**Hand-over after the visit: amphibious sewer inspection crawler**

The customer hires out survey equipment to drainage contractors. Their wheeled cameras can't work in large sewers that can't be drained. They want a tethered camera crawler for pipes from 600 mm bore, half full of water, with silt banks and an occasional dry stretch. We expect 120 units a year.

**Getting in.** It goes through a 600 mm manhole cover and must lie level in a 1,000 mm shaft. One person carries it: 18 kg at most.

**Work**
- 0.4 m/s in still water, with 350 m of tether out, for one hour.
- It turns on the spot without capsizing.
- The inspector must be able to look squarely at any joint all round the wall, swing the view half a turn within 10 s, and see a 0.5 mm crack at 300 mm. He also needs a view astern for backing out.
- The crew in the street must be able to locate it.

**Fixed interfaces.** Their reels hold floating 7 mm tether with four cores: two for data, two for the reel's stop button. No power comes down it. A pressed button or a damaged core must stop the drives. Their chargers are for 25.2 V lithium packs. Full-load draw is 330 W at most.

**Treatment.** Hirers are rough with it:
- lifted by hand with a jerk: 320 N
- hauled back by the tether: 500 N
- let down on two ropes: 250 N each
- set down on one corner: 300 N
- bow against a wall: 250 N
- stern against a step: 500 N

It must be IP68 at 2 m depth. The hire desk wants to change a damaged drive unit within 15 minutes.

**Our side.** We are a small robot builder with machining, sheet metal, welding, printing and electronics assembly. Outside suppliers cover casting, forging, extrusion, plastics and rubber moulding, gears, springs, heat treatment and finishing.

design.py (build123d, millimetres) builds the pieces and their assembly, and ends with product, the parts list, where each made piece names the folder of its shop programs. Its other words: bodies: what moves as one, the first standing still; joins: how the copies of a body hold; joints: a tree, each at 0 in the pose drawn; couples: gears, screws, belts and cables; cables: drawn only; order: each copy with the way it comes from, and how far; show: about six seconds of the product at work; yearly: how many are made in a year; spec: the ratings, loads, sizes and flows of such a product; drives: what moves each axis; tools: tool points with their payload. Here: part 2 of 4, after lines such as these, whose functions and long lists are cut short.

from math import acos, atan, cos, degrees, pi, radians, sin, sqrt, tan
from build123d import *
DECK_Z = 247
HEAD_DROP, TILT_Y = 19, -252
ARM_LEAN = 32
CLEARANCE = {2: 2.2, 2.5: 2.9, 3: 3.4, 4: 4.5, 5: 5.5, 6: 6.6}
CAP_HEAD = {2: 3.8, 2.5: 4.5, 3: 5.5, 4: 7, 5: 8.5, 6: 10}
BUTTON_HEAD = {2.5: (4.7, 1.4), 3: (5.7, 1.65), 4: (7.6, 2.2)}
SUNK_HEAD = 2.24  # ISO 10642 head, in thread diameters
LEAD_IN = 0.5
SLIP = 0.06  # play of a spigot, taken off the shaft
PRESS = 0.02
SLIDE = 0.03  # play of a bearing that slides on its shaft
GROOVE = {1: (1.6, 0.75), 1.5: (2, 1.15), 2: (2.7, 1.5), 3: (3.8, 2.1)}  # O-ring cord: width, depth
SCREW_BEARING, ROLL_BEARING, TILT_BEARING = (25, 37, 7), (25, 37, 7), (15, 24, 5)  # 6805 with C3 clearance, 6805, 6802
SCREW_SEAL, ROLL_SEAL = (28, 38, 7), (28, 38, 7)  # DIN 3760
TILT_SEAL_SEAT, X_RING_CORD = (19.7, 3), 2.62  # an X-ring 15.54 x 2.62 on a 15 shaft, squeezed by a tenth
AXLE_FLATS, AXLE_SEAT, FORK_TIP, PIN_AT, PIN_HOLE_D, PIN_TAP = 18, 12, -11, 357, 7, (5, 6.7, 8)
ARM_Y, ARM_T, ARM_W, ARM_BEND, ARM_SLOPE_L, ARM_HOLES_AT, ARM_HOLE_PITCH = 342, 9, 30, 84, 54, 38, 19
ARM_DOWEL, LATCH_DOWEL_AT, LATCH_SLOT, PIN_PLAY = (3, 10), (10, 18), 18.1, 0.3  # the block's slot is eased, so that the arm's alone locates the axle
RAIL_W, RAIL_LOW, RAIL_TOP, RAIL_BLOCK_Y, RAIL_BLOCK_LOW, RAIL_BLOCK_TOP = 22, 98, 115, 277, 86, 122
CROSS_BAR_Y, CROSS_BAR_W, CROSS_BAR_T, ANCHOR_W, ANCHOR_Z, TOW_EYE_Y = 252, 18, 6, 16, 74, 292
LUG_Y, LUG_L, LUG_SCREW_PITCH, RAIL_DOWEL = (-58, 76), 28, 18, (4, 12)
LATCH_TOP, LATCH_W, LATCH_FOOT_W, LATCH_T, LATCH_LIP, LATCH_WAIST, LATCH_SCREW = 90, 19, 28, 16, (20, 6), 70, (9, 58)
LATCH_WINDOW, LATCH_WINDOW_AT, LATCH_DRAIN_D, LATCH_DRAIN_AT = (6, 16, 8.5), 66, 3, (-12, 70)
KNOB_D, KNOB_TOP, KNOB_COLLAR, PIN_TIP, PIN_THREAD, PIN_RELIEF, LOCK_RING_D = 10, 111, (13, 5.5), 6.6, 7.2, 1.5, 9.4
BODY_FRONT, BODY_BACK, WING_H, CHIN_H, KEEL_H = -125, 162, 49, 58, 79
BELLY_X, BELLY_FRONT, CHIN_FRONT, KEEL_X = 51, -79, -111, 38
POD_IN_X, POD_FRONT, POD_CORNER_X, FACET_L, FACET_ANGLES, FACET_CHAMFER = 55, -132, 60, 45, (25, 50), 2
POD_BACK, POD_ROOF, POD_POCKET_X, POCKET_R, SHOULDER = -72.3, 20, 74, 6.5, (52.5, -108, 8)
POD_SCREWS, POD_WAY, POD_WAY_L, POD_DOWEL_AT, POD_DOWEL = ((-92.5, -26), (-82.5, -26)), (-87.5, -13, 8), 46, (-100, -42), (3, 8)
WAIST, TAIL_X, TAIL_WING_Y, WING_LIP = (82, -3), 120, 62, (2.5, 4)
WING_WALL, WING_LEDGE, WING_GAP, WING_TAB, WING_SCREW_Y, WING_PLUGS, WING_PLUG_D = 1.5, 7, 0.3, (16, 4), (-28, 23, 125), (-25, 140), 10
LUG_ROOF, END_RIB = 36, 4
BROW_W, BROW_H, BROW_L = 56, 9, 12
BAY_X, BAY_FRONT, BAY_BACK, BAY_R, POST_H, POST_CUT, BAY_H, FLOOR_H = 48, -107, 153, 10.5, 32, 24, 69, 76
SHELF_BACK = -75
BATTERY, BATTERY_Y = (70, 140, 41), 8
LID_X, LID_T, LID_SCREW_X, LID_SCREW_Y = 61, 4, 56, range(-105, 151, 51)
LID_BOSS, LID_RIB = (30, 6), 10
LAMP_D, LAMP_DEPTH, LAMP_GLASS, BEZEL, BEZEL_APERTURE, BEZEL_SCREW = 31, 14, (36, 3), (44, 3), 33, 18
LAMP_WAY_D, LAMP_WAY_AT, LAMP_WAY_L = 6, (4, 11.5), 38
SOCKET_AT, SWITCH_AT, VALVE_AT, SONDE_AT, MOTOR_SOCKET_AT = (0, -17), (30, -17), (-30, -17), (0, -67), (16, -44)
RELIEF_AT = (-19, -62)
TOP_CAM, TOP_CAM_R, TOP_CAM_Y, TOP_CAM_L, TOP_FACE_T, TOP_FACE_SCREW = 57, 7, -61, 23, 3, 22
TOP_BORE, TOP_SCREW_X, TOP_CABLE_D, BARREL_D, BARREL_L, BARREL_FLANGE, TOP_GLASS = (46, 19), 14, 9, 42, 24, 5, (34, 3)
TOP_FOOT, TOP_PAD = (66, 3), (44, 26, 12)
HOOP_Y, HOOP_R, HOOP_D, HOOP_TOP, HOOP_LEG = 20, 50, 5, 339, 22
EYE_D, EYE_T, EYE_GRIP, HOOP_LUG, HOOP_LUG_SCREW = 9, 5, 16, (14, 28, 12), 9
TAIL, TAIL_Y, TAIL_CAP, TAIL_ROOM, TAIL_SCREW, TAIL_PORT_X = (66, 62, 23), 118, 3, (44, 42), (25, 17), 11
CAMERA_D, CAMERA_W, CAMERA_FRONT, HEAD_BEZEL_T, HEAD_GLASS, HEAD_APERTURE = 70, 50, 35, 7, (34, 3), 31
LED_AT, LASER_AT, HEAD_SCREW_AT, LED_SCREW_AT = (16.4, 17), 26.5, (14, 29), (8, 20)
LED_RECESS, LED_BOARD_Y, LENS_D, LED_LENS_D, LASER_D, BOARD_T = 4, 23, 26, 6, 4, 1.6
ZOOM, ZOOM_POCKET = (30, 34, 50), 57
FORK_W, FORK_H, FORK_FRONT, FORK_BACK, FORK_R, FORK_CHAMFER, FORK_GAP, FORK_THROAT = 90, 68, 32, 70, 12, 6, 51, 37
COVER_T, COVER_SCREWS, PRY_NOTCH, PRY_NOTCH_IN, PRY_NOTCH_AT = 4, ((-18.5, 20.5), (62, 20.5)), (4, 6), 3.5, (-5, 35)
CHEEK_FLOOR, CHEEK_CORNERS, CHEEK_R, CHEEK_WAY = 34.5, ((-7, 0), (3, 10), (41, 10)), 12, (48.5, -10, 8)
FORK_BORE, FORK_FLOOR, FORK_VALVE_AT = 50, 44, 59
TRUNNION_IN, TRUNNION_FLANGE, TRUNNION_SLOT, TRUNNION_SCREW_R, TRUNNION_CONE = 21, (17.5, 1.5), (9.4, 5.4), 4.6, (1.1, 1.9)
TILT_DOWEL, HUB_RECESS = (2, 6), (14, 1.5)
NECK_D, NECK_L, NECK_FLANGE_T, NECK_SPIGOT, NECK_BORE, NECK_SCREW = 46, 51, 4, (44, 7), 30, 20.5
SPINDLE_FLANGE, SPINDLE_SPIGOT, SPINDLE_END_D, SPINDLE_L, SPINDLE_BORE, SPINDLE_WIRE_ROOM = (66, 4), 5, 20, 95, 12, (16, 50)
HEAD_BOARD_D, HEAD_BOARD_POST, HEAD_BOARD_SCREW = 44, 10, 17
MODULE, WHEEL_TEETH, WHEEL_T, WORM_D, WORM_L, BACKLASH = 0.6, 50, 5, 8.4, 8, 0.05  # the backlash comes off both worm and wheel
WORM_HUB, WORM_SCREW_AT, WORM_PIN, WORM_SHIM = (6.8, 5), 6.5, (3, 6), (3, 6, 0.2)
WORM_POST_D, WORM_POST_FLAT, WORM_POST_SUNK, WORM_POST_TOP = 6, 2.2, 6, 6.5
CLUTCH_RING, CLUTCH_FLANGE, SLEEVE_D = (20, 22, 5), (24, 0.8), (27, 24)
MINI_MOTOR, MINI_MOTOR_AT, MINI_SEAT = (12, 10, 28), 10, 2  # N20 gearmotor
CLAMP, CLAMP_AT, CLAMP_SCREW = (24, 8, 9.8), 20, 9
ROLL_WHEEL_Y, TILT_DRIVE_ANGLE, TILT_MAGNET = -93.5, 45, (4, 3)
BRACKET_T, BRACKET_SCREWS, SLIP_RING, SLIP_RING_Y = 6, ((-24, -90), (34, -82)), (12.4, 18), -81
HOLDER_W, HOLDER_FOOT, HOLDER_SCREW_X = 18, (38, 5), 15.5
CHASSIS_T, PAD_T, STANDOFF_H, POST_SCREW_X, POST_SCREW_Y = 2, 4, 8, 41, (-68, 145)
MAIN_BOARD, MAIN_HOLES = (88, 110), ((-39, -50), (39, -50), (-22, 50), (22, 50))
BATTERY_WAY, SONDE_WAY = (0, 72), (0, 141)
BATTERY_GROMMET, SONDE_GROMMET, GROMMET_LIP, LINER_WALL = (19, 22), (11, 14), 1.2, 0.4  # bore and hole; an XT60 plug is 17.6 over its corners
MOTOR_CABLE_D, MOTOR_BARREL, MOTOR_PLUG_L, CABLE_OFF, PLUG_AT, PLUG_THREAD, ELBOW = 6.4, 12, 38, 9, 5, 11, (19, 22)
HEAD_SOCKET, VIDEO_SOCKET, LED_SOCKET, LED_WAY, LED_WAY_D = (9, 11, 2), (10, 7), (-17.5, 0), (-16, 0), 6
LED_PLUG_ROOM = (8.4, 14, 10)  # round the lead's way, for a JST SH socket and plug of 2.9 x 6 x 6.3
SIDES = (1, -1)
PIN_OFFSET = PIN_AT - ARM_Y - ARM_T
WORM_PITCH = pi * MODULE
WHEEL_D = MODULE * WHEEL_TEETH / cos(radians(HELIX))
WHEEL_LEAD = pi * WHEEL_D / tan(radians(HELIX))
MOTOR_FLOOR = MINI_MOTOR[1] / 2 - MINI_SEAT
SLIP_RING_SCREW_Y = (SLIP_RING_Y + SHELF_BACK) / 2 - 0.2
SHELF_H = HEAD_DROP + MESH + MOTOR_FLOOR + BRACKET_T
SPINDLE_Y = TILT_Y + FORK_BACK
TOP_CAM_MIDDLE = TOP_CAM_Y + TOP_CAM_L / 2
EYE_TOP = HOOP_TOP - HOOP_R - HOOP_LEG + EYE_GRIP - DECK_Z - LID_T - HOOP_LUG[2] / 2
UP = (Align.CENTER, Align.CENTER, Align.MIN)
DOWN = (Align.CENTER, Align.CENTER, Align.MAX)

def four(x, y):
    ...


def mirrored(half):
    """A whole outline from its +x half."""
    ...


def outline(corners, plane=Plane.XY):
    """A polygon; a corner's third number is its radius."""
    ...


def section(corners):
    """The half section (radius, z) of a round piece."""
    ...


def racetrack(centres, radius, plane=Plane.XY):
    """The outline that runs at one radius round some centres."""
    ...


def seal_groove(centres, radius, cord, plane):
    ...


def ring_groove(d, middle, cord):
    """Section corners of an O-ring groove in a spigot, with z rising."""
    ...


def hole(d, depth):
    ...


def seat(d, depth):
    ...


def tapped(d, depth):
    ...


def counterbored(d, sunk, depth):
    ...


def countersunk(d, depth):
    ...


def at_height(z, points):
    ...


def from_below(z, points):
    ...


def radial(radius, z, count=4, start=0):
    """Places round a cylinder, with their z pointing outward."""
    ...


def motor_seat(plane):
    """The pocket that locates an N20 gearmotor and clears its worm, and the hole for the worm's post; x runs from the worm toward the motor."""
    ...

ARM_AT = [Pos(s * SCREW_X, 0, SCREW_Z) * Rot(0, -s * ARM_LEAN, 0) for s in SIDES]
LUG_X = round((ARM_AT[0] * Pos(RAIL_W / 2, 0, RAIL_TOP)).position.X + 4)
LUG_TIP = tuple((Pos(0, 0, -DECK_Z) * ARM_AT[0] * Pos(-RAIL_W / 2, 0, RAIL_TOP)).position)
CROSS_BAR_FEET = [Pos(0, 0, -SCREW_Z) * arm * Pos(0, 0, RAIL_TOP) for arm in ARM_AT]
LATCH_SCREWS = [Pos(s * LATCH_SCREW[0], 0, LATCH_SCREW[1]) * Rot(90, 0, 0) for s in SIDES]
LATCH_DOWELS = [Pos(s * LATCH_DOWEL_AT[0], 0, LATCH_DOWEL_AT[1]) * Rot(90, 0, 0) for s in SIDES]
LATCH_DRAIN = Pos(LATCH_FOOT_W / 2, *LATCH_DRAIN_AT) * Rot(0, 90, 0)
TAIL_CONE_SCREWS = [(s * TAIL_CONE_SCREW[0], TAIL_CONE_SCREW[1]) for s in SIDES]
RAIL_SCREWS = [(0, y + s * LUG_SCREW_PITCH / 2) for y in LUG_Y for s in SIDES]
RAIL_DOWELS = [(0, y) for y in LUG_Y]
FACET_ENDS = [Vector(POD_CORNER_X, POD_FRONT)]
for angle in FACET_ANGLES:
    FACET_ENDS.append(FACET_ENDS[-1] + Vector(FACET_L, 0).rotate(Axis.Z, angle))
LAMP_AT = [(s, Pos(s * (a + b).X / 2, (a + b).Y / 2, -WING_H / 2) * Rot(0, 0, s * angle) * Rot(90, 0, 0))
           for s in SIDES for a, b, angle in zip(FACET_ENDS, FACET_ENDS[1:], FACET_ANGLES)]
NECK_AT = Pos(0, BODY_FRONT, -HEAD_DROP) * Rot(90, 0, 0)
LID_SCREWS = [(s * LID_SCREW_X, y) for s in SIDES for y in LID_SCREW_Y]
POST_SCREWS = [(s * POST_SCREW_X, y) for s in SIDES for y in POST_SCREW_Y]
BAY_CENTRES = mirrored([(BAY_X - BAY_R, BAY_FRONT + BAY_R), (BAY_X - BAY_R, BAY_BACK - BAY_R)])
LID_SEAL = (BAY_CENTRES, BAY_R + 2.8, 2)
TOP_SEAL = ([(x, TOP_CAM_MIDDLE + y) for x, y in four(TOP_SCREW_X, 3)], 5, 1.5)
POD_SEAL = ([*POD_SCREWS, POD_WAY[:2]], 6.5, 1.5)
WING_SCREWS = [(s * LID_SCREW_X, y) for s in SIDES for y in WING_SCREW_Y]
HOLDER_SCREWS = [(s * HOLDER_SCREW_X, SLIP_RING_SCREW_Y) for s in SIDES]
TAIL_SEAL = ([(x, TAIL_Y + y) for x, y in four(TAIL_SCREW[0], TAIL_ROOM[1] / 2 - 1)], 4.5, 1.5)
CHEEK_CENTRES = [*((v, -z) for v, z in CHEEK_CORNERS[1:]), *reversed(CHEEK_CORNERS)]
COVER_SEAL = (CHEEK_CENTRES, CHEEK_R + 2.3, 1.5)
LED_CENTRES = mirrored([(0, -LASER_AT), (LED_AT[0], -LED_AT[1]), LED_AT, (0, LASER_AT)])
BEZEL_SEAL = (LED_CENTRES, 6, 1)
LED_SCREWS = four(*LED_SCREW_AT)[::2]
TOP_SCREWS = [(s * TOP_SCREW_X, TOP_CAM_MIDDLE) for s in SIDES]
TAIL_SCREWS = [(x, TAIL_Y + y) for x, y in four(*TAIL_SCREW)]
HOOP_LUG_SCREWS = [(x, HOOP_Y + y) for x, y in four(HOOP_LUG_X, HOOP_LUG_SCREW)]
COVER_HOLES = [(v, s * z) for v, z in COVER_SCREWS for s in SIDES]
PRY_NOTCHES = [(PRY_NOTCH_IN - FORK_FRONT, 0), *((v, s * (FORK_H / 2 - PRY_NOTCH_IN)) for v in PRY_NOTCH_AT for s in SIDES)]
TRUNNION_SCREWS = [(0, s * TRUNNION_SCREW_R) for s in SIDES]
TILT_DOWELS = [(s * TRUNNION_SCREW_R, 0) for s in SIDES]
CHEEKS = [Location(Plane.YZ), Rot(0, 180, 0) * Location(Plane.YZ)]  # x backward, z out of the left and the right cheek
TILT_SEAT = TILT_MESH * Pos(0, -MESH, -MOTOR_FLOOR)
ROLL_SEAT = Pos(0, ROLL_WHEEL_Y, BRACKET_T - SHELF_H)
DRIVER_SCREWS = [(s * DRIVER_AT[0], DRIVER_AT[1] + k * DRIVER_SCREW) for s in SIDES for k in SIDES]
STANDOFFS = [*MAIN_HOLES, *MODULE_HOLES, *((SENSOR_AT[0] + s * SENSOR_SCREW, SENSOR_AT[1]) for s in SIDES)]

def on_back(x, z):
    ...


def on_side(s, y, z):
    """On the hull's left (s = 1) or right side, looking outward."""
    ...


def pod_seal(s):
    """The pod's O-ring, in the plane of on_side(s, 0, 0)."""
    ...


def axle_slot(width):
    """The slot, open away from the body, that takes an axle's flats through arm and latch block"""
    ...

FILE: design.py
def make_cross_bar():
    """Ties the rails together astern, and takes the tether's pull below the deck; z = 0 is the height of the screws' axes."""
    def on_foot(x, z):
        point = (CROSS_BAR_FEET[0] * Pos(x, 0, z)).position
        return point.X, point.Z

    half, mitre = RAIL_W / 2, CROSS_BAR_T * tan(radians(ARM_LEAN / 2))
    with BuildPart() as part:
        anchor = [(ANCHOR_W / 2, ANCHOR_Z - ANCHOR_W / 2, 6), (ANCHOR_W / 2, on_foot(-half, 0)[1], 8)]
        extrude(outline(mirrored([*anchor, on_foot(-half, 0), on_foot(half, 0), on_foot(half, CROSS_BAR_T), (*on_foot(mitre - half, CROSS_BAR_T), 6)]), Plane.XZ),
                amount=CROSS_BAR_W / 2, both=True)
        with Locations([foot * Pos(0, 0, CROSS_BAR_T) for foot in CROSS_BAR_FEET]):
            hole(CLEARANCE[5], CROSS_BAR_T)
        with Locations(Pos(0, CROSS_BAR_W / 2, ANCHOR_Z) * Rot(-90, 0, 0)):
            tapped(6, 12)
    return part.part


def make_latch_block():
    """Lengthens the axle's slot and guides the lock pin; two dowels keep it in line with the arm, on which y = 0 lies."""
    foot, lip_t, lip_h = LATCH_FOOT_W / 2, *LATCH_LIP
    with BuildPart() as part:
        extrude(outline(mirrored([(foot, FORK_TIP, 2), (foot, LATCH_WAIST - 5, 4), (LATCH_W / 2, LATCH_WAIST + 5, 8), (LATCH_W / 2, LATCH_TOP, 2)]), Plane.XZ),
                amount=lip_t, dir=(0, -1, 0))
        with Locations((0, -LATCH_T, LATCH_TOP - lip_h)):
            Box(2 * ARM_W, lip_t, 2 * LATCH_TOP, align=(Align.CENTER, Align.MAX, Align.MAX), mode=Mode.SUBTRACT)
        axle_slot(LATCH_SLOT)
        with Locations([Pos(0, -LATCH_T) * place for place in LATCH_SCREWS]):
            counterbored(4, LATCH_T - 9, LATCH_T)
        with Locations([Pos(0, -LATCH_T) * place for place in LATCH_DOWELS]):
            hole(ARM_DOWEL[0] + SLIDE, LATCH_T)
        with Locations([Rot(90, 0, 0) * place for place in at_height(LATCH_T, TAIL_CONE_SCREWS)]):
            tapped(4, 8)
        with Locations((0, -PIN_OFFSET, LATCH_TOP)):
            hole(PIN_HOLE_D, LATCH_TOP)
            hole(LOCK_RING_D, GROOVE[1][1])
        with BuildSketch(Plane.XZ.offset(LATCH_T)):  # silt is flushed from the pin's guide through a window and a cross hole
            with Locations((0, LATCH_WINDOW_AT)):
                SlotOverall(LATCH_WINDOW[1], LATCH_WINDOW[0], rotation=90)
        extrude(amount=-LATCH_WINDOW[2], mode=Mode.SUBTRACT)
        with Locations(LATCH_DRAIN):
            hole(LATCH_DRAIN_D, LATCH_FOOT_W)
    return part.part


def make_lock_pin():
    """A knurled draw bolt, M5, that holds the axle up in its slot; an O-ring under its collar keeps it from shaking loose. z = 0 is under the collar."""
    shank, tip, top, thread = (PIN_HOLE_D - PIN_PLAY) / 2, PIN_TIP - LATCH_TOP, KNOB_TOP - LATCH_TOP, PIN_TAP[0] / 2
    collar, collar_t, relief, neck = KNOB_COLLAR[0] / 2, KNOB_COLLAR[1], thread - 0.6, tip + PIN_THREAD
    with BuildPart() as part:
        revolve(section([(0, tip), (thread - LEAD_IN, tip), (thread, tip + LEAD_IN), (thread, neck), (relief, neck), (relief, neck + PIN_RELIEF),
                         (shank - 0.4, neck + PIN_RELIEF), (shank, neck + PIN_RELIEF + 0.4), (shank, 0),
                         (collar, 0), (collar, collar_t), (KNOB_D / 2, collar_t), (KNOB_D / 2, top - 1), (KNOB_D / 2 - 1, top), (0, top)]), Axis.Z)
    return part.part


# ======== Body
def deep_bay():
    """The bay below the chassis, between its four corner posts."""
    return mirrored([(BAY_X - POST_CUT, SHELF_BACK, BAY_R), (BAY_X, SHELF_BACK + POST_CUT, BAY_R), (BAY_X, BAY_BACK - POST_CUT, BAY_R), (BAY_X - POST_CUT, BAY_BACK, BAY_R)])


def make_body():
    """The sealed hull with the lugs for its rails; z = 0 is the deck."""
    lean = tan(radians(ARM_LEAN))
    lug = Vector(LUG_TIP)
    with BuildPart() as part:
        extrude(outline(mirrored([(SHOULDER[0], BODY_FRONT), (LID_X, *SHOULDER[1:]), (LID_X, BODY_BACK)])), amount=WING_H, dir=(0, 0, -1))
        with Locations((0, BODY_FRONT + BROW_L / 2)):
            Box(BROW_W, BROW_L, BROW_H, align=UP)
        # The belly between the rails, and the lugs that carry them
        extrude(outline(mirrored([(BELLY_X, CHIN_FRONT, 6), (BELLY_X, BODY_BACK)])), amount=CHIN_H, dir=(0, 0, -1))
        extrude(outline(mirrored([(KEEL_X, -KEEL_H), (BELLY_X, (BELLY_X - KEEL_X) * lean - KEEL_H), (BELLY_X, -CHIN_H)]), Plane.XZ.offset(-BODY_BACK)),
                amount=BODY_BACK - BELLY_FRONT, dir=(0, -1, 0))
        for s in SIDES:
            foot = [(LID_X, -WING_H), (lug.X, -WING_H), (lug.X, lug.Z), (LUG_X, lug.Z + (LUG_X - lug.X) * lean), (LUG_X, -LUG_ROOF)]
            for y in LUG_Y:
                extrude(outline([(s * x, z) for x, z in [*foot, (LID_X, -LUG_ROOF)]], Plane.XZ.offset(-y)), amount=LUG_L / 2, both=True)
            for start, end in ((LUG_Y[0] + LUG_L / 2, LUG_Y[1] - LUG_L / 2), (LUG_Y[1] + LUG_L / 2, BODY_BACK - END_RIB)):
                relief = [(start, -CHIN_H), (end, -CHIN_H), (end, -WING_LEDGE, POCKET_R), (start, -WING_LEDGE, POCKET_R)]
                extrude(outline(relief, Plane.YZ.offset(s * BELLY_X)), amount=LID_X - BELLY_X, dir=(s, 0, 0), mode=Mode.SUBTRACT)
        # The electronics bay
        front, back = BATTERY_Y - BATTERY[1] / 2 - 0.3, BATTERY_Y + BATTERY[1] / 2 + 0.3
        well = BATTERY[0] / 2 + 0.3
        for plan, depth in ((racetrack(BAY_CENTRES, BAY_R), POST_H), (outline(deep_bay()), BAY_H),
                            (outline(mirrored([(BAY_X, BAY_FRONT, BAY_R), (BAY_X, SHELF_BACK, BAY_R)])), SHELF_H),
                            (outline(mirrored([(BAY_X - POST_CUT + 4, BAY_FRONT + BAY_R), (BAY_X - POST_CUT + 4, 0)])), SHELF_H),
                            (outline(mirrored([(well, front, BAY_R), (well, back, BAY_R)])), FLOOR_H),
                            (outline(mirrored([(well, back + 3, BAY_R), (well, BAY_BACK - POST_CUT / 2, BAY_R)])), FLOOR_H)):
            extrude(plan, amount=depth, dir=(0, 0, -1), mode=Mode.SUBTRACT)
        with Locations(LID_SCREWS + WING_SCREWS):
            tapped(4, 9)
        with Locations(at_height(-POST_H, POST_SCREWS)):
            tapped(4, 7.5)
        with Locations(at_height(-SHELF_H, BRACKET_SCREWS)):
            tapped(4, 6)
        with Locations(NECK_AT):
            seat(*NECK_SPIGOT)
            hole(NECK_BORE, BAY_FRONT - BODY_FRONT)
            with Locations(four(NECK_SCREW, NECK_SCREW)):
                tapped(3, 7)
        for s in SIDES:  # for the lamp pods
            with Locations([on_side(s, *spot) for spot in POD_SCREWS]):
                hole(CLEARANCE[4], LID_X - BAY_X)
            with Locations(on_side(s, *POD_WAY[:2])):
                hole(POD_WAY[2], LID_X - BAY_X)
            with Locations(on_side(s, *POD_DOWEL_AT)):
                hole(POD_DOWEL[0], POD_DOWEL[1] / 2 + 1)
        for d, spot in ((16, SOCKET_AT), (12, SWITCH_AT), (8, VALVE_AT), (10, SONDE_AT), (10, RELIEF_AT),
                        *((12, (s * MOTOR_SOCKET_AT[0], MOTOR_SOCKET_AT[1])) for s in SIDES)):
            with Locations(on_back(*spot)):
                hole(d, BODY_BACK - BAY_BACK + 3)
        for arm in ARM_AT:
            with Locations([Pos(0, 0, -DECK_Z) * arm * place for place in from_below(RAIL_TOP, RAIL_SCREWS)]):
                tapped(5, 11)
            with Locations([Pos(0, 0, -DECK_Z) * arm * place for place in from_below(RAIL_TOP, RAIL_DOWELS)]):
                hole(RAIL_DOWEL[0], RAIL_DOWEL[1] / 2 + 2)
    return part.part


def lamp_pod(s):
    """Two lamps' wells, screwed to the hull's left (s = 1) or right side from within, over one O-ring; in the body's coordinates."""
    corner, inward = FACET_ENDS[-1], Rot(180, 0, 0)
    slant = (SHOULDER[1] - BODY_FRONT) / (LID_X - SHOULDER[0])
    shoulder = SHOULDER[1] - WING_GAP
    plan = [(POD_IN_X, POD_FRONT, 1), *((p.X, p.Y) for p in FACET_ENDS), (corner.X, POD_BACK), (LID_X, POD_BACK), (LID_X, shoulder, SHOULDER[2]),
            (POD_IN_X, shoulder - (LID_X - POD_IN_X) * slant)]
    behind, back = FACET_ENDS[1] + Vector(0, LAMP_DEPTH + 3).rotate(Axis.Z, sum(FACET_ANGLES) / 2), POD_BACK - 2.5
    pocket = [(POD_POCKET_X, behind.Y - (behind.X - POD_POCKET_X) * tan(radians(FACET_ANGLES[0]))), (behind.X, behind.Y),
              (behind.X + (back - behind.Y) / tan(radians(FACET_ANGLES[1])), back), (POD_POCKET_X, back)]
    lamps = [place for side, place in LAMP_AT if side == s]
    with BuildPart() as part:
        extrude(outline([(s * p[0], *p[1:]) for p in plan]), amount=WING_H, dir=(0, 0, -1))
        extrude(outline([(s * x, y, POCKET_R) for x, y in pocket], Plane.XY.offset(-WING_H)), amount=WING_H - POD_ROOF, dir=(0, 0, 1), mode=Mode.SUBTRACT)
        for place in lamps:
            split(bisect_by=Plane(place * Pos(0, FACET_CHAMFER - WING_H / 2) * Rot(45, 0, 0)), keep=Keep.BOTTOM)
        with Locations(lamps):
            seat(LAMP_GLASS[0] + 0.2, LAMP_GLASS[1] + GROOVE[1.5][1])
            hole(LAMP_D, LAMP_DEPTH)
            with Locations(four(BEZEL_SCREW, BEZEL_SCREW)):
                tapped(2.5, 6)
        with Locations(lamps[0] * Pos(s * LAMP_WAY_AT[0], LAMP_WAY_AT[1])):
            hole(LAMP_WAY_D, LAMP_WAY_L)
        with Locations(on_side(s, *POD_WAY[:2]) * inward):
            hole(POD_WAY[2], POD_WAY_L)
        with Locations([on_side(s, *spot) * inward for spot in POD_SCREWS]):
            tapped(4, 8.5)
        with Locations(on_side(s, *POD_DOWEL_AT) * inward):
            hole(POD_DOWEL[0] + SLIDE, POD_DOWEL[1] / 2 + 1)
        seal_groove(*pod_seal(s), Plane(on_side(s, 0, 0) * Pos(0, 0, GROOVE[POD_SEAL[2]][1])))
    return part.part


def make_left_lamp_pod():
    return lamp_pod(1)


def make_right_lamp_pod():
    return lamp_pod(-1)


def wing_solid(inset):
    """The left wing's outside, or the room inside it, clear of the hull's lugs."""
    corner, front, gap = FACET_ENDS[-1], POD_BACK + WING_GAP, WING_GAP + inset
    with BuildPart() as part:
        with BuildSketch(Plane.XY.offset(-inset)) as plan:
            with BuildLine():
                Polyline((TAIL_X, TAIL_WING_Y), (TAIL_X, BODY_BACK), (LID_X + WING_GAP, BODY_BACK), (LID_X + WING_GAP, front), (corner.X, front), corner + (0, 9))
                ThreePointArc(corner + (0, 9), WAIST, (TAIL_X, TAIL_WING_Y))
            make_face()
            fillet(plan.vertices().sort_by_distance((TAIL_X, BODY_BACK, 0))[0], 9)
            fillet(plan.vertices().sort_by_distance((TAIL_X, TAIL_WING_Y, 0))[0], 4)
            if inset:
                offset(amount=-inset, kind=Kind.INTERSECTION)
        extrude(amount=WING_H - 2 * inset, dir=(0, 0, -1))
        if not inset:  # the deck's edge stands out as a lip, which runs out at the pod
            extrude(Pos(WING_LIP[0], 0) * plan.sketch, amount=WING_LIP[1], dir=(0, 0, -1))
            split(bisect_by=Plane.YZ.offset(corner.X), keep=Keep.BOTTOM)
        with Locations([(0, y, gap - LUG_ROOF) for y in LUG_Y]):
            Box(2 * (LUG_X + gap), LUG_L + 2 * gap + 0.2, WING_H, align=DOWN, mode=Mode.SUBTRACT)
    return part.part


def make_left_wing():
    """A closed float, whose tabs are screwed under the hull's ledge; its two powder holes are plugged. In the body's coordinates."""
    outside, room = wing_solid(0), wing_solid(WING_WALL)
    length, thick = WING_TAB
    with BuildPart() as part:
        add(outside)
        add(room, mode=Mode.SUBTRACT)
        for y in WING_SCREW_Y:
            root = LID_X + WING_GAP + WING_WALL
            tab = [(BELLY_X + LEAD_IN, -WING_LEDGE), (BELLY_X + LEAD_IN, -WING_LEDGE - thick), (root - 1, -WING_LEDGE - thick), (root - 1, -WING_H / 2),
                   (root + 5, -WING_LEDGE - thick), (root + 5, -1), (root - 1, -1), (root - 1, -WING_LEDGE)]
            extrude(outline(tab, Plane.XZ.offset(-y)), amount=length / 2, both=True)
            with Locations((LID_SCREW_X, y, -WING_LEDGE)):
                hole(CLEARANCE[4], thick)
        with Locations([on_side(1, y, -LUG_ROOF) * Rot(180, 0, 0) for y in WING_PLUGS]):
            hole(WING_PLUG_D, WING_GAP + WING_WALL + 1)
    return part.part


def make_right_wing():
    wing = make_left_wing()
    with BuildPart() as part:
        add(wing)
        mirror(about=Plane.YZ, mode=Mode.REPLACE)
    return part.part


def make_lid():
    with BuildPart() as part:
        extrude(outline(mirrored([(LID_X, BODY_FRONT + BROW_L + 0.3, 6), (LID_X, BODY_BACK - 1, 6)])), amount=LID_T, dir=(0, 0, 1))
        chamfer(part.edges().group_by(Axis.Z)[-1], LEAD_IN)
        with BuildSketch():  # a rib at each end holds the seal down against the gas; a boss takes the hoop's lugs
            add(racetrack(BAY_CENTRES, BAY_R - 0.2))
            with Locations((0, (BAY_FRONT + BAY_BACK) / 2)):
                Rectangle(2 * BAY_X, BAY_BACK - BAY_FRONT - 2 * LID_RIB, mode=Mode.SUBTRACT)
            with Locations((0, HOOP_Y)):
                RectangleRounded(2 * BAY_X - 0.4, LID_BOSS[0], 3)
        extrude(amount=-LID_BOSS[1])
        seal_groove(*LID_SEAL, Plane(origin=(0, 0, 0), x_dir=(-1, 0, 0), z_dir=(0, 0, -1)))
        for seal in (TOP_SEAL, TAIL_SEAL):
            seal_groove(*seal, Plane.XY.offset(LID_T))
        with Locations((0, 0, LID_T)):
            with Locations(LID_SCREWS):
                countersunk(4, LID_T)
            with Locations(HOOP_LUG_SCREWS):
                tapped(4, 6.5)
            with Locations(TOP_SCREWS + TAIL_SCREWS):
                hole(CLEARANCE[3], LID_T)
            with Locations((0, TOP_CAM_MIDDLE)):
                hole(TOP_CABLE_D, LID_T)
        with BuildSketch():
            with Locations((0, TAIL_Y)):
                RectangleRounded(TAIL_ROOM[0] - 8, TAIL_ROOM[1] - 4, 6)
        extrude(amount=LID_T, mode=Mode.SUBTRACT)
    return part.part


def make_lamp_bezel():
    side, thick = BEZEL
    with BuildPart() as part:
        with BuildSketch():
            RectangleRounded(side, side, 2)
        extrude(amount=thick)
        with Locations((0, 0, thick)):
            hole(BEZEL_APERTURE, thick)
            Cone(BEZEL_APERTURE / 2, BEZEL_APERTURE / 2 + 1.5, 1.5, align=DOWN, mode=Mode.SUBTRACT)
            with Locations(four(BEZEL_SCREW, BEZEL_SCREW)):
                hole(CLEARANCE[2.5], thick)
    return part.part


def make_top_camera_box():
    """Open toward +z, which looks forward."""
    with BuildPart() as part:
        half, foot, sole = TOP_CAM / 2, TOP_FOOT[0] / 2, TOP_FOOT[1] - TOP_CAM / 2
        extrude(outline(mirrored([(foot, -half), (foot, sole), (half, sole, 3.5), (half, half, TOP_CAM_R)])), amount=TOP_CAM_L, dir=(0, 0, -1))
        seat(*TOP_BORE)
        with Locations(four(TOP_FACE_SCREW, TOP_FACE_SCREW)):
            tapped(3, 6)
        with Locations(Pos(0, -TOP_CAM / 2, -TOP_CAM_L / 2) * Rot(90, 0, 0)):
            hole(TOP_CABLE_D, 8)
            with Locations([(s * TOP_SCREW_X, 0) for s in SIDES]):
                tapped(3, 5.5)
    return part.part

def make_top_camera_pad():
    """Presses the camera forward, and leaves room behind it and a gap for its lead"""
    outside, bore, thick = TOP_PAD
    with BuildPart() as part:
        with BuildSketch():
            Circle(outside / 2)
            Circle(bore / 2, mode=Mode.SUBTRACT)
            Rectangle(TOP_CABLE_D + 3, outside, align=(Align.CENTER, Align.MAX), mode=Mode.SUBTRACT)
        extrude(amount=thick)
    return part.part


def make_top_camera_face():
    with BuildPart() as part:
        with BuildSketch():
            RectangleRounded(TOP_CAM, TOP_CAM, TOP_CAM_R)
        extrude(amount=TOP_FACE_T)
        chamfer(part.edges().group_by(Axis.Z)[-1], 1)
        with Locations((0, 0, TOP_FACE_T)):
            hole(BARREL_D + 0.2, TOP_FACE_T)
            Cone(BARREL_D / 2 + 0.1, BARREL_D / 2 + 1.6, 1.5, align=DOWN, mode=Mode.SUBTRACT)
            with Locations(four(TOP_FACE_SCREW, TOP_FACE_SCREW)):
                countersunk(3, TOP_FACE_T)
    return part.part


def make_top_camera_barrel():
    """Its flange seals in the box, and the face plate holds it down on the camera."""
    r, flange, top = BARREL_D / 2, (TOP_BORE[0] - SLIP) / 2, TOP_FACE_T + BARREL_L
    glass = TOP_GLASS[0] / 2 + 0.1
    with BuildPart() as part:
        revolve(section([(glass, -BARREL_FLANGE), (flange - LEAD_IN, -BARREL_FLANGE), (flange, LEAD_IN - BARREL_FLANGE), *ring_groove(2 * flange, -BARREL_FLANGE / 2, 1.5),
                         (flange, 0), (r, 0), (r, top - 2), (r - 2, top), (glass - 2, top), (glass - 2, top - 2), (glass, top - 2)]), Axis.Z)
    return part.part


def make_tail_housing():
    """Holds the rear camera and the rear lamp."""
    width, length, height = TAIL
    with BuildPart() as part:
        with BuildSketch():
            RectangleRounded(width, length, 6)
        extrude(amount=height - TAIL_CAP)
        with BuildSketch(Plane.XY.offset(height - TAIL_CAP)):
            RectangleRounded(width + 3, length + 3, 7.5)
        extrude(amount=TAIL_CAP)
        chamfer(part.edges().group_by(Axis.Z)[-1], 1)
        with BuildSketch():
            RectangleRounded(*TAIL_ROOM, 6)
        extrude(amount=height - TAIL_CAP, mode=Mode.SUBTRACT)
        with Locations(from_below(0, four(*TAIL_SCREW))):
            tapped(3, 5.5)
        with Locations([Pos(s * TAIL_PORT_X, length / 2, (height - TAIL_CAP) / 2) * Rot(-90, 0, 0) for s in SIDES]):
            hole(12, (length - TAIL_ROOM[1]) / 2 + 1)
    return part.part


def make_hoop():
    with BuildPart() as part:
        with BuildLine(Plane.XZ):
            Line((-HOOP_R, -HOOP_LEG), (-HOOP_R, 0))
            ThreePointArc((-HOOP_R, 0), (0, HOOP_R), (HOOP_R, 0))
            Line((HOOP_R, 0), (HOOP_R, -HOOP_LEG))
        with BuildSketch(Plane.XY.offset(-HOOP_LEG)):
            with Locations((-HOOP_R, 0)):
                Circle(HOOP_D / 2)
        sweep()
    return part.part


def make_hoop_eye():
    """A swage terminal; z = 0 is its cross hole."""
    r, tongue = EYE_D / 2, HOOP_LUG[2] / 2 + 1
    with BuildPart() as part:
        revolve(section([(0, -5.5), (r - 1, -5.5), (r, -4.5), (r, EYE_TOP - 1), (r - 1, EYE_TOP), (0, EYE_TOP)]), Axis.Z)
        with Locations((0, 0, EYE_TOP)):
            hole(HOOP_D, EYE_GRIP)
        with Locations([(s * (EYE_T + EYE_D) / 2, 0, tongue) for s in SIDES]):
            Box(EYE_D, 2 * EYE_D, 2 * EYE_D, align=DOWN, mode=Mode.SUBTRACT)
        with Locations(Plane.YZ.offset(r)):
            hole(CLEARANCE[4], EYE_D)
    return part.part


def make_hoop_lug():
    """Its slot holds the eye's tongue upright."""
    width, length, height = HOOP_LUG
    with BuildPart() as part:
        with BuildSketch():
            with Locations((EYE_T / 2, 0)):
                RectangleRounded(width + EYE_T, length, 3)
        extrude(amount=height)
        chamfer(part.edges().group_by(Axis.Z)[-1], LEAD_IN)
        with Locations((width / 2, 0)):
            Box(EYE_T, EYE_D + 0.1, height, align=(Align.MIN, Align.CENTER, Align.MIN), mode=Mode.SUBTRACT)
        with Locations([(0, s * HOOP_LUG_SCREW, height) for s in SIDES]):
            counterbored(4, 5.5, height)
        with Locations(Pos(width / 2, 0, height / 2) * Rot(0, 90, 0)):
            tapped(4, 9)
    return part.part


def make_chassis():
    """The plate that holds the battery down and carries all boards"""
    half, front, back, ear = BAY_X - 1, SHELF_BACK + 2, BAY_BACK - 1, POST_SCREW_X - 8
    with BuildPart() as part:
        extrude(outline(mirrored([(ear, front + 15, 2), (ear, front, 2), (half, front, 2), (half, 57, 2), (half - 11, 57, 2), (half - 11, 80, 2), (half, 80, 2),
                                  (half, back, BAY_R)])), amount=CHASSIS_T, dir=(0, 0, 1))
        with Locations((0, 0, CHASSIS_T)):
            for d, spots in ((CLEARANCE[4], POST_SCREWS), (CLEARANCE[3], DRIVER_SCREWS), (4.2, STANDOFFS),
                             (BATTERY_GROMMET[1], [BATTERY_WAY]), (SONDE_GROMMET[1], [SONDE_WAY])):
                with Locations(spots):
                    hole(d, CHASSIS_T)
    return part.part


def make_battery_pad():
    with BuildPart() as part:
        with BuildSketch():
            RectangleRounded(BATTERY[0] - 10, BATTERY[1] - 40, 5)
        extrude(amount=PAD_T)
    return part.part


def make_main_board():
    with BuildPart() as part:
        with BuildSketch():
            RectangleRounded(*MAIN_BOARD, 3)
            with Locations(MAIN_HOLES):
                Circle(1.6, mode=Mode.SUBTRACT)
        extrude(amount=BOARD_T)
    return part.part


# ======== Head
def make_neck():
    """The fixed roll housing; z = 0 lies on the body, z looks forward."""
    r, spigot, c = NECK_D / 2, (NECK_SPIGOT[0] - SLIP) / 2, LEAD_IN
    bearing, seal, width, back = (ROLL_BEARING[1] - PRESS) / 2, ROLL_SEAL[1] / 2, ROLL_BEARING[2], 0.5 - NECK_SPIGOT[1]
    seal_foot = NECK_L - 2 * ROLL_SEAL[2]
    with BuildPart() as part:
        with BuildSketch():
            RectangleRounded(BROW_W, BROW_W, 7)
            Circle(bearing + 2, mode=Mode.SUBTRACT)
        extrude(amount=NECK_FLANGE_T)
        revolve(section([(bearing + c, back), (spigot - c, back), (spigot, back + c), *ring_groove(2 * spigot, -3, 1.5), (spigot, 0), (r, 0), (r, NECK_L - 1), (r - 1, NECK_L),
                         (seal + c, NECK_L), (seal, NECK_L - c), (seal, seal_foot), (bearing, seal_foot), (bearing, seal_foot - 2 - width), (bearing - 2, seal_foot - 2 - width),
                         (bearing - 2, 1), (bearing, 1), (bearing, back + c)]), Axis.Z)
        with Locations(at_height(NECK_FLANGE_T, four(NECK_SCREW, NECK_SCREW))):
            hole(CLEARANCE[3], NECK_FLANGE_T)
    return part.part


ROLL_FRONT_BEARING = BODY_FRONT - NECK_L + 2 * ROLL_SEAL[2] + 2
ROLL_REAR_BEARING = BODY_FRONT - 1
SLEEVE_Y = ROLL_REAR_BEARING + ROLL_BEARING[2]
SLEEVE_L = ROLL_WHEEL_Y - WHEEL_T / 2 - SLEEVE_Y


def make_spindle():
    """Closes the fork's back and runs in the neck; the slip ring's plug passes its bore. z looks backward from the fork."""
    spigot, (flange, thick), c = (FORK_BORE - SLIP) / 2, (SPINDLE_FLANGE[0] / 2, SPINDLE_FLANGE[1]), LEAD_IN
    land, journal, end, bore = ROLL_SEAL[0] / 2, (ROLL_BEARING[0] - SLIDE) / 2, SPINDLE_END_D / 2, SPINDLE_BORE / 2
    room, floor = SPINDLE_WIRE_ROOM[0] / 2, SPINDLE_WIRE_ROOM[1]
    shoulder, step, clip = ROLL_FRONT_BEARING - SPINDLE_Y, SLEEVE_Y - SPINDLE_Y - 0.5, ROLL_WHEEL_Y + WHEEL_T / 2 - SPINDLE_Y
    with BuildPart() as part:
        revolve(section([(room, -SPINDLE_SPIGOT), (spigot - c, -SPINDLE_SPIGOT), (spigot, c - SPINDLE_SPIGOT), *ring_groove(2 * spigot, -SPINDLE_SPIGOT / 2, 1.5), (spigot, 0),
                         (flange, 0), (flange, thick - c), (flange - c, thick), (land, thick), (land, shoulder - 3), (land - 0.9, shoulder), (journal, shoulder),
                         (journal, step - c), (journal - c, step), (end, step), (end, clip), (9.5, clip), (9.5, clip + 1.3), (end, clip + 1.3),
                         (end, SPINDLE_L - c), (end - c, SPINDLE_L), (bore, SPINDLE_L), (bore, floor), (room, floor)]), Axis.Z)
        with Locations(at_height(thick, four(NECK_SCREW, NECK_SCREW))):
            hole(CLEARANCE[3], thick)
    return part.part


def make_roll_sleeve():
    bore, collar, r = SPINDLE_END_D / 2 + 0.05, SLEEVE_D[0] / 2, SLEEVE_D[1] / 2
    with BuildPart() as part:
        revolve(section([(bore + LEAD_IN, 0), (collar, 0), (collar, 3), (r, 3 + collar - r), (r, SLEEVE_L), (bore, SLEEVE_L), (bore, LEAD_IN)]), Axis.Z)
    return part.part


def cheek_plan(inset):
    return [(inset - FORK_FRONT, inset - FORK_H / 2, FORK_R - inset), (FORK_BACK, inset - FORK_H / 2),
            (FORK_BACK, FORK_H / 2 - inset), (inset - FORK_FRONT, FORK_H / 2 - inset, FORK_R - inset)]


def make_fork():
    """The head carrier; its origin is where the roll and tilt axes cross."""
    with BuildPart() as part:
        extrude(outline(cheek_plan(0), Plane.YZ), amount=FORK_W / 2, both=True)
        chamfer([e for e in part.edges() if abs(abs(e.center().X) - FORK_W / 2) < 0.01 and e.center().Y < FORK_BACK - 1], FORK_CHAMFER)
        extrude(outline(mirrored([(FORK_GAP / 2, -FORK_H), (FORK_GAP / 2, FORK_THROAT, 8.5)])), amount=FORK_H, both=True, mode=Mode.SUBTRACT)
        for s, cheek in zip(SIDES, CHEEKS):
            side = Plane(cheek * Pos(0, 0, FORK_W / 2))
            extrude(racetrack(CHEEK_CENTRES, CHEEK_R, side), amount=FORK_W / 2 - CHEEK_FLOOR, dir=-side.z_dir, mode=Mode.SUBTRACT)
            seal_groove(*COVER_SEAL, side)
            with Locations([side.location * Pos(*spot) for spot in COVER_HOLES]):
                tapped(2.5, 6)
            with Locations([side.location * Pos(*spot) for spot in PRY_NOTCHES]):
                hole(*PRY_NOTCH)
            with Locations(cheek * Pos(0, 0, CHEEK_FLOOR)):
                seat(TILT_BEARING[1] - PRESS, TILT_BEARING[2])
                hole(TILT_SEAL_SEAT[0], TILT_BEARING[2] + TILT_SEAL_SEAT[1])
                hole(TILT_BEARING[0] + 0.3, CHEEK_FLOOR - FORK_GAP / 2)
                with Locations((CHEEK_WAY[0], s * CHEEK_WAY[1])):
                    hole(CHEEK_WAY[2], 15)
        motor_seat(Plane(TILT_SEAT))
        with Locations(Pos(0, FORK_BACK) * Rot(-90, 0, 0)):
            seat(FORK_BORE, FORK_BACK - FORK_FLOOR)
            with Locations(four(NECK_SCREW, NECK_SCREW)):
                tapped(3, 7)
            with Locations(at_height(FORK_FLOOR - FORK_BACK, [(s * HEAD_BOARD_SCREW, 0) for s in SIDES])):
                tapped(2.5, 4)
        with Locations(from_below(-FORK_H / 2, [(0, FORK_VALVE_AT)])):
            hole(8, 12)
    return part.part


def make_side_cover():
    with BuildPart() as part:
        extrude(outline(cheek_plan(FORK_CHAMFER)), amount=COVER_T, dir=(0, 0, 1))
        chamfer([e for e in part.edges().group_by(Axis.Z)[-1] if e.center().X < FORK_BACK - 1], COVER_T - 0.5)
        with Locations(at_height(COVER_T, COVER_HOLES)):
            countersunk(2.5, COVER_T)
    return part.part


def camera_flats():
    with Locations([(s * CAMERA_W, 0, 0) for s in SIDES]):
        Box(CAMERA_W, 2 * CAMERA_D, 2 * CAMERA_D, mode=Mode.SUBTRACT)


def make_camera_housing():
    """Its origin is on the tilt axis; z looks forward."""
    r = CAMERA_D / 2
    face = Plane.XY.offset(CAMERA_FRONT)
    with BuildPart() as part:
        with BuildSketch(Plane.XZ):
            with BuildLine():
                RadiusArc((0, -r), (r, 0), -r)
                Polyline((r, 0), (r, CAMERA_FRONT), (0, CAMERA_FRONT), (0, -r))
            make_face()
        revolve(axis=Axis.Z)
        camera_flats()
        extrude(racetrack(LED_CENTRES, 4.2, face), amount=LED_RECESS, dir=(0, 0, -1), mode=Mode.SUBTRACT)
        with BuildSketch(face):
            RectangleRounded(ZOOM[0] + 0.4, ZOOM[1] + 0.4, 6.5)
        extrude(amount=-ZOOM_POCKET, mode=Mode.SUBTRACT)
        with Locations((*LED_WAY, CAMERA_FRONT - LED_RECESS)):
            hole(LED_WAY_D, ZOOM_POCKET - LED_RECESS)
        with BuildSketch(face.offset(-LED_RECESS)):
            with Locations(LED_WAY):
                RectangleRounded(*LED_PLUG_ROOM[:2], 3.2)
        extrude(amount=-LED_PLUG_ROOM[2], mode=Mode.SUBTRACT)
        seal_groove(*BEZEL_SEAL, face)
        with Locations(at_height(CAMERA_FRONT, four(*HEAD_SCREW_AT))):
            tapped(2, 6)
        with Locations(at_height(CAMERA_FRONT - LED_RECESS, LED_SCREWS)):
            tapped(2, 4.5)
        for s in SIDES:
            with Locations(Rot(0, s * 90, 0) * Pos(0, 0, CAMERA_W / 2)):
                seat(TILT_BEARING[0], CAMERA_W / 2 - TRUNNION_IN)
                with Locations(at_height(TRUNNION_IN - CAMERA_W / 2, TRUNNION_SCREWS)):
                    hole(2, TRUNNION_IN - ZOOM[0] / 2)
        with Locations([Rot(0, 90, 0) * place for place in at_height(TRUNNION_IN, TILT_DOWELS)]):
            hole(TILT_DOWEL[0] + SLIDE, TILT_DOWEL[1] / 2 + 0.5)
        with BuildSketch(Plane.YZ):
            SlotOverall(*TRUNNION_SLOT, rotation=90)
        extrude(amount=-CAMERA_W, mode=Mode.SUBTRACT)
    return part.part


def make_head_bezel():
    with BuildPart() as part:
        Cylinder(CAMERA_D / 2, HEAD_BEZEL_T, align=UP)
        camera_flats()
        chamfer(part.edges().group_by(Axis.Z)[-1], LEAD_IN)
        with Locations(Rot(180, 0, 0)):
            seat(HEAD_GLASS[0] + 0.2, HEAD_BEZEL_T - 2)
        with Locations((0, 0, HEAD_BEZEL_T)):
            seat(HEAD_APERTURE, HEAD_BEZEL_T)
            for d, spots in ((LED_LENS_D, four(*LED_AT)), (LASER_D, [(0, s * LASER_AT) for s in SIDES]), (CLEARANCE[2], four(*HEAD_SCREW_AT))):
                with Locations(spots):
                    hole(d, HEAD_BEZEL_T)
    return part.part


def journal():
    """Section corners of a tilt journal. Its cone leads it through the X-ring, and squeezes an O-ring into the corner of the camera's seat."""
    r, (fall, run), neck = TILT_BEARING[0] / 2 - 0.01, TRUNNION_CONE, CHEEK_FLOOR - TRUNNION_IN
    return [(0, 0), (r - fall, 0), (r, run), (r, neck), (TRUNNION_FLANGE[0] / 2, neck)]


def make_trunnion():
    """The right journal; the camera's plugs pass its slot. z = 0 is its end in the camera housing."""
    flange, top = TRUNNION_FLANGE[0] / 2, CHEEK_FLOOR - TRUNNION_IN + TRUNNION_FLANGE[1]
    with BuildPart() as part:
        revolve(section([*journal(), (flange, top - 0.3), (flange - 0.3, top), (0, top)]), Axis.Z)
        with BuildSketch():
            SlotOverall(*TRUNNION_SLOT)
        extrude(amount=top, mode=Mode.SUBTRACT)
        with Locations(at_height(top, TRUNNION_SCREWS)):
            hole(CLEARANCE[2], top)
    return part.part


def wheel_teeth():
    """Involute teeth at the worm's lead angle, with a tooth on +x at z = 0."""
    pitch_r, pressure = WHEEL_D / 2, radians(20)
    base, root, tip = pitch_r * cos(pressure), pitch_r - 1.25 * MODULE, pitch_r + MODULE

    def flank(r, tooth, side):
        roll = acos(base / r)
        half = pi / 2 / WHEEL_TEETH - BACKLASH / 2 / pitch_r + tan(pressure) - pressure - tan(roll) + roll
        angle = 2 * pi * (tooth / WHEEL_TEETH - WHEEL_T / 2 / WHEEL_LEAD) + side * half
        return r * cos(angle), r * sin(angle)

    with BuildSketch(Plane.XY.offset(-WHEEL_T / 2)) as teeth:
        with BuildLine():
            for k in range(WHEEL_TEETH):
                ThreePointArc([flank(r, k, -1) for r in (root, pitch_r, tip)])
                Line(flank(tip, k, -1), flank(tip, k, 1))
                ThreePointArc([flank(r, k, 1) for r in (tip, pitch_r, root)])
                Line(flank(root, k, 1), flank(root, k + 1, -1))
        make_face()
    return Solid.extrude_linear_with_rotation(teeth.sketch.face(), (0, 0, -WHEEL_T / 2), (0, 0, WHEEL_T), 360 * WHEEL_T / WHEEL_LEAD)


def make_worm_wheel():
    """One piece for roll and tilt. It sits on a tolerance ring, which slips before a knock can harm the teeth or the motor."""
    with BuildPart() as part:
        add(wheel_teeth())
        with Locations((0, 0, WHEEL_T / 2)):
            seat(CLUTCH_RING[1], WHEEL_T)
    return part.part


def make_clutch_hub():
    """The left journal, in one with the seat of the tilt wheel and the angle magnet; two dowels drive the camera. z = 0 is its end in the camera housing."""
    r, middle = CLUTCH_RING[0] / 2, CHEEK_FLOOR + MOTOR_FLOOR - TRUNNION_IN
    low, high, flange = middle - WHEEL_T / 2, middle + WHEEL_T / 2, CLUTCH_FLANGE[0] / 2
    top, recess, floor, magnet = high + CLUTCH_FLANGE[1], HUB_RECESS[0] / 2, high - HUB_RECESS[1], (TILT_MAGNET[0] + 0.1) / 2
    with BuildPart() as part:
        revolve(section([*journal(), (TRUNNION_FLANGE[0] / 2, low), (r - 0.3, low), (r, low + 0.3), (r, high), (flange, high), (flange, top), (recess, top), (recess, floor),
                         (magnet, floor), (magnet, middle), (0, middle)]), Axis.Z)
        with Locations(at_height(floor, TRUNNION_SCREWS)):
            hole(CLEARANCE[2], floor)
        with Locations(from_below(0, TILT_DOWELS)):
            hole(TILT_DOWEL[0], TILT_DOWEL[1] / 2 + 0.5)
    return part.part


def make_worm_post():
    """The bearing of a worm's free end: the hole takes its pin and the flat its thrust; z = 0 is the floor beside the motor."""
    r = (WORM_POST_D - SLIP) / 2
    with BuildPart() as part:
        revolve(section([(0, -WORM_POST_SUNK), (r - 0.3, -WORM_POST_SUNK), (r, 0.3 - WORM_POST_SUNK), (r, WORM_POST_TOP), (0, WORM_POST_TOP)]), Axis.Z)
        with Locations((WORM_POST_FLAT, 0, -MINI_SEAT)):
            Box(r, 3 * r, WORM_POST_TOP + MINI_SEAT, align=(Align.MIN, Align.CENTER, Align.MIN), mode=Mode.SUBTRACT)
        with Locations(radial(r, MOTOR_FLOOR, 1)):
            hole(WORM_PIN[0] + 0.03, 2 * r)
    return part.part


def worm_gap(r):
    """Half the width of the worm's gap at this radius."""
    return WORM_PITCH / 4 + BACKLASH / 2 + (r - WORM_D / 2) * tan(radians(20))


def make_worm():
    """Single start, right hand; z = 0 is the middle of the thread, where a crest lies on +x."""
    tip, root = WORM_D / 2 + MODULE, WORM_D / 2 - 1.25 * MODULE
    foot, over = -WORM_L / 2 - WORM_HUB[1], tip + 0.2
    with BuildPart() as turn:
        with BuildLine():
            Helix(WORM_PITCH, WORM_PITCH, WORM_D / 2)
        with BuildSketch(Plane.XZ):
            Polygon((root, -worm_gap(root)), (over, -worm_gap(over)), (over, worm_gap(over)), (root, worm_gap(root)), align=None)
        sweep(is_frenet=True)
    with BuildPart() as part:
        Cylinder(tip, WORM_L)
        for k in range(-4, 3):
            with Locations((0, 0, (k + 0.5) * WORM_PITCH)):
                add(turn.part, mode=Mode.SUBTRACT)
        Cylinder(WORM_HUB[0] / 2, -foot, align=DOWN)
        with Locations(from_below(foot, [(0, 0)])):
            hole(3, WORM_L + WORM_HUB[1])
        with Locations(radial(WORM_HUB[0] / 2, -WORM_SCREW_AT, 1, 180)):
            hole(2, WORM_HUB[0] / 2)
    return part.part


def make_motor_clamp():
    """A saddle whose feet stay 0.2 clear, so that its screws squeeze the motor; z = 0 is the floor beside the motor."""
    width, length, height = CLAMP
    with BuildPart() as part:
        with Locations((0, 0, 0.2)):
            Box(length, width, height - 0.2, align=UP)
        Box(length, MINI_MOTOR[0] + 0.2, MINI_MOTOR[1] - MINI_SEAT, align=UP, mode=Mode.SUBTRACT)
        with Locations([(0, s * CLAMP_SCREW, height) for s in SIDES]):
            counterbored(2, 2.8, height)
    return part.part


def make_roll_bracket():
    """Carries the roll motor, in the body's coordinates"""
    floor = Plane.XY.offset(-SHELF_H)
    with BuildPart() as part:
        extrude(outline(mirrored([(BAY_X - 0.3, BAY_FRONT + 0.3, BAY_R), (BAY_X - 0.3, SHELF_BACK - 0.3, BAY_R)]), floor), amount=BRACKET_T, dir=(0, 0, 1))
        motor_seat(Plane(ROLL_SEAT))
        with Locations(at_height(BRACKET_T - SHELF_H, BRACKET_SCREWS)):
            counterbored(4, 3, BRACKET_T)
        with Locations(at_height(BRACKET_T - SHELF_H, HOLDER_SCREWS)):
            hole(2.5, BRACKET_T)
    return part.part


def make_slip_ring_holder():
    """Goes on last, so that the roll wheel is pressed along the spindle from astern; in the body's coordinates"""
    floor, foot, top, thick = BRACKET_T - SHELF_H, HOLDER_FOOT[0] / 2, HOLDER_W / 2 + 1 - HEAD_DROP, 2 * (SLIP_RING_SCREW_Y - SLIP_RING_Y)
    sole = floor + HOLDER_FOOT[1]
    with BuildPart() as part:
        extrude(outline(mirrored([(foot, floor), (foot, sole), (HOLDER_W / 2, sole, 3.5), (HOLDER_W / 2, top, 3)]), Plane.XZ.offset(-SLIP_RING_Y)), amount=thick, dir=(0, 1, 0))
        with Locations(Pos(0, SLIP_RING_Y, -HEAD_DROP) * Rot(90, 0, 0)):
            seat(SLIP_RING[0] + 0.1, thick)
        with Locations((0, SLIP_RING_SCREW_Y, top)):
            hole(2, 5)
        with Locations(at_height(sole, HOLDER_SCREWS)):
            hole(CLEARANCE[2.5], HOLDER_FOOT[1])
    return part.part


def make_camera_pad():
    with BuildPart() as part:
        with BuildSketch():
            RectangleRounded(ZOOM[0] - 4, ZOOM[1] - 4, 6)
        extrude(amount=PAD_T)
    return part.part


def make_head_board():
    with BuildPart() as part:
        with BuildSketch():
            Circle(HEAD_BOARD_D / 2)
            with Locations([(s * HEAD_BOARD_SCREW, 0) for s in SIDES]):
                Circle(1.35, mode=Mode.SUBTRACT)
        extrude(amount=BOARD_T)
    return part.part


def make_led_board():
    plan = racetrack(LED_CENTRES, 3.9)
    with BuildPart() as part:
        with BuildSketch():
            add(plan)
            Rectangle(CAMERA_W, 2 * LED_BOARD_Y, mode=Mode.INTERSECT)
            Circle(LENS_D / 2 + 0.2, mode=Mode.SUBTRACT)
            with Locations(LED_SCREWS):
                Circle(1.1, mode=Mode.SUBTRACT)
        extrude(amount=BOARD_T)
    return part.part


# ======== Bought parts
def turned(corners):
    with BuildPart() as part:
        revolve(section(corners), Axis.Z)
    return part.part


def ring(bore, outside, width):
    return turned([(bore / 2, 0), (outside / 2, 0), (outside / 2, width), (bore / 2, width)])


def disc(d, thick):
    return turned([(0, 0), (d / 2, 0), (d / 2, thick), (0, thick)])


def hexagon(across, z, amount, mode=Mode.ADD):
    with BuildSketch(Plane.XY.offset(z)) as sketch:
        RegularPolygon(across / 2, 6, major_radius=False)
    extrude(sketch.sketch, amount=amount, dir=(0, 0, 1), mode=mode)


def socket_screw(d, length, head, key, key_depth):
    with BuildPart() as part:
        revolve(section([(0, -length), (0.38 * d, -length), (d / 2, 0.12 * d - length), *head, (0, head[-1][1])]), Axis.Z)
        hexagon(key, head[-1][1], -key_depth, Mode.SUBTRACT)
    return part.part


def cap_screw(d, length):
    r = CAP_HEAD[d] / 2
    return socket_screw(d, length, [(d / 2, 0), (r, 0), (r, 0.9 * d), (r - 0.08 * d, d)], {2: 1.5, 2.5: 2, 3: 2.5}.get(d, d - 1), 0.55 * d)


def button_screw(d, length):
    r, high = BUTTON_HEAD[d][0] / 2, BUTTON_HEAD[d][1]
    return socket_screw(d, length, [(d / 2, 0), (r, 0), (r, 0.15 * high), (0.8 * r, 0.65 * high, d / 2), (0.4 * r, high)], {2.5: 1.5, 3: 2, 4: 2.5}[d], 0.6 * high)


def sunk_screw(d, length):
    return socket_screw(d, length, [(d / 2, -(SUNK_HEAD - 1) * d / 2), (SUNK_HEAD * d / 2, 0)], {2.5: 1.5, 3: 2, 4: 2.5}[d], 0.44 * d)


def set_screw(d, length):
    return socket_screw(d, length, [(d / 2, 0)], 0.45 * d, 1.2)


def dowel(d, length):
    c = d / 10
    return turned([(0, 0), (d / 2 - c, 0), (d / 2, c), (d / 2, length - c), (d / 2 - c, length), (0, length)])


def inner_ring(bore, outside, width):
    return ring(bore, bore + 0.32 * (outside - bore), width)


def outer_ring(bore, outside, width):
    return ring(bore + 0.32 * (outside - bore) + 0.5, outside, width)


def lip_seal(shaft, outside, width):
    """Its closed face is at z = 0."""
    r, lip, skin = outside / 2, shaft / 2 - 0.15, (outside - shaft) / 10
    return turned([(lip + skin, 0), (r, 0), (r, width), (r - skin, width), (r - skin, skin), (lip + 2 * skin, skin), (lip + 1.5 * skin, 0.9 * width), (lip, 0.7 * width)])


def make_x_ring():
    """As it lies in its seat before the journal squeezes it; z = 0 is the seat's floor."""
    inner, outer, width = TILT_SEAL_SEAT[0] / 2 - X_RING_CORD, TILT_SEAL_SEAT[0] / 2, X_RING_CORD
    middle, lobe, waist = (inner + outer) / 2, 0.8, 0.35
    return turned([(inner, 0), (inner + lobe, 0), (middle, waist), (outer - lobe, 0), (outer, 0), (outer, lobe), (outer - waist, width / 2), (outer, width - lobe), (outer, width),
                   (outer - lobe, width), (middle, width - waist), (inner + lobe, width), (inner, width), (inner, width - lobe), (inner + waist, width / 2), (inner, lobe)])


def o_ring(bore, cord):
    with BuildPart() as part:
        Torus((bore + cord) / 2, cord / 2)
    return part.part


def laid_o_ring(centres, radius, cord):
    """An O-ring as it lies in a face groove; z = 0 is its middle."""
    path = racetrack(centres, radius).face().outer_wire()
    with BuildPart() as part:
        with BuildSketch(Plane(path @ 0, z_dir=path % 0)):
            Circle(cord / 2)
        sweep(path=path)
    return part.part


def circlip(bore, outside, thick):
    with BuildPart() as part:
        with BuildSketch():
            Circle(outside / 2)
            Circle(bore / 2, mode=Mode.SUBTRACT)
            Rectangle(outside, bore / 6, align=(Align.MIN, Align.CENTER), mode=Mode.SUBTRACT)
        extrude(amount=thick)
    return part.part


def fitting(thread, thread_l, across, hex_h, body, bore=0):
    """A threaded panel part: z = 0 bears on the wall; body gives the corners beyond its hexagon."""
    with BuildPart() as part:
        revolve(section([(0, -thread_l), (thread / 2, -thread_l), (thread / 2, hex_h), *body, (0, body[-1][1])]), Axis.Z)
        hexagon(across, 0, hex_h)
        if bore:
            Cylinder(bore / 2, 4 * body[-1][1], mode=Mode.SUBTRACT)
    return part.part


def make_insert():
    return turned([(2, 0), (2, -8), (2.5, -8), (2.5, 0)])


def grommet(bore_d, hole_d):
    bore, groove, lip = bore_d / 2, hole_d / 2, hole_d / 2 + GROMMET_LIP
    low, high = -GROMMET_LIP, CHASSIS_T + GROMMET_LIP
    return turned([(bore, low), (groove, low), (lip, 0), (groove, 0), (groove, CHASSIS_T), (lip, CHASSIS_T), (groove, high), (bore, high)])


def liner(bore, length):
    """A flanged plastic bush that keeps a lead off the edges of a bore; z = 0 is under its flange."""
    r = (bore - SLIP) / 2
    return turned([(r - LINER_WALL, -length), (r, -length), (r, 0), (r + LINER_WALL, 0), (r + LINER_WALL, LINER_WALL), (r - LINER_WALL, LINER_WALL)])


def make_wing_plug():
    """z = 0 is under its head."""
    r = WING_PLUG_D / 2
    return turned([(0, 1.5), (r + 2, 1.5), (r + 2, 0), (r + 0.15, 0), (r + 0.15, -WING_WALL), (r + 0.6, -WING_WALL), (r - 0.5, -5), (0, -5)])


def socket(thread, thread_l, across, barrel):
    return fitting(thread, thread_l, across, PLUG_AT - 1, [(barrel / 2, PLUG_AT - 1), (barrel / 2, PLUG_AT + PLUG_THREAD)])


def plug(barrel, ring_d, length, cable_d):
    """z = 0 is the mouth of its lock ring, which screws onto the socket's barrel."""
    r, neck, bore, well = barrel / 2, PLUG_THREAD + 7, cable_d / 2, length - 12
    return turned([(r, 0), (ring_d / 2, 0), (ring_d / 2, neck), (r, neck + 2), (r, 0.6 * length), (bore + 1.5, length), (bore, length), (bore, well), (0, well),
                   (0, PLUG_THREAD), (r, PLUG_THREAD)])
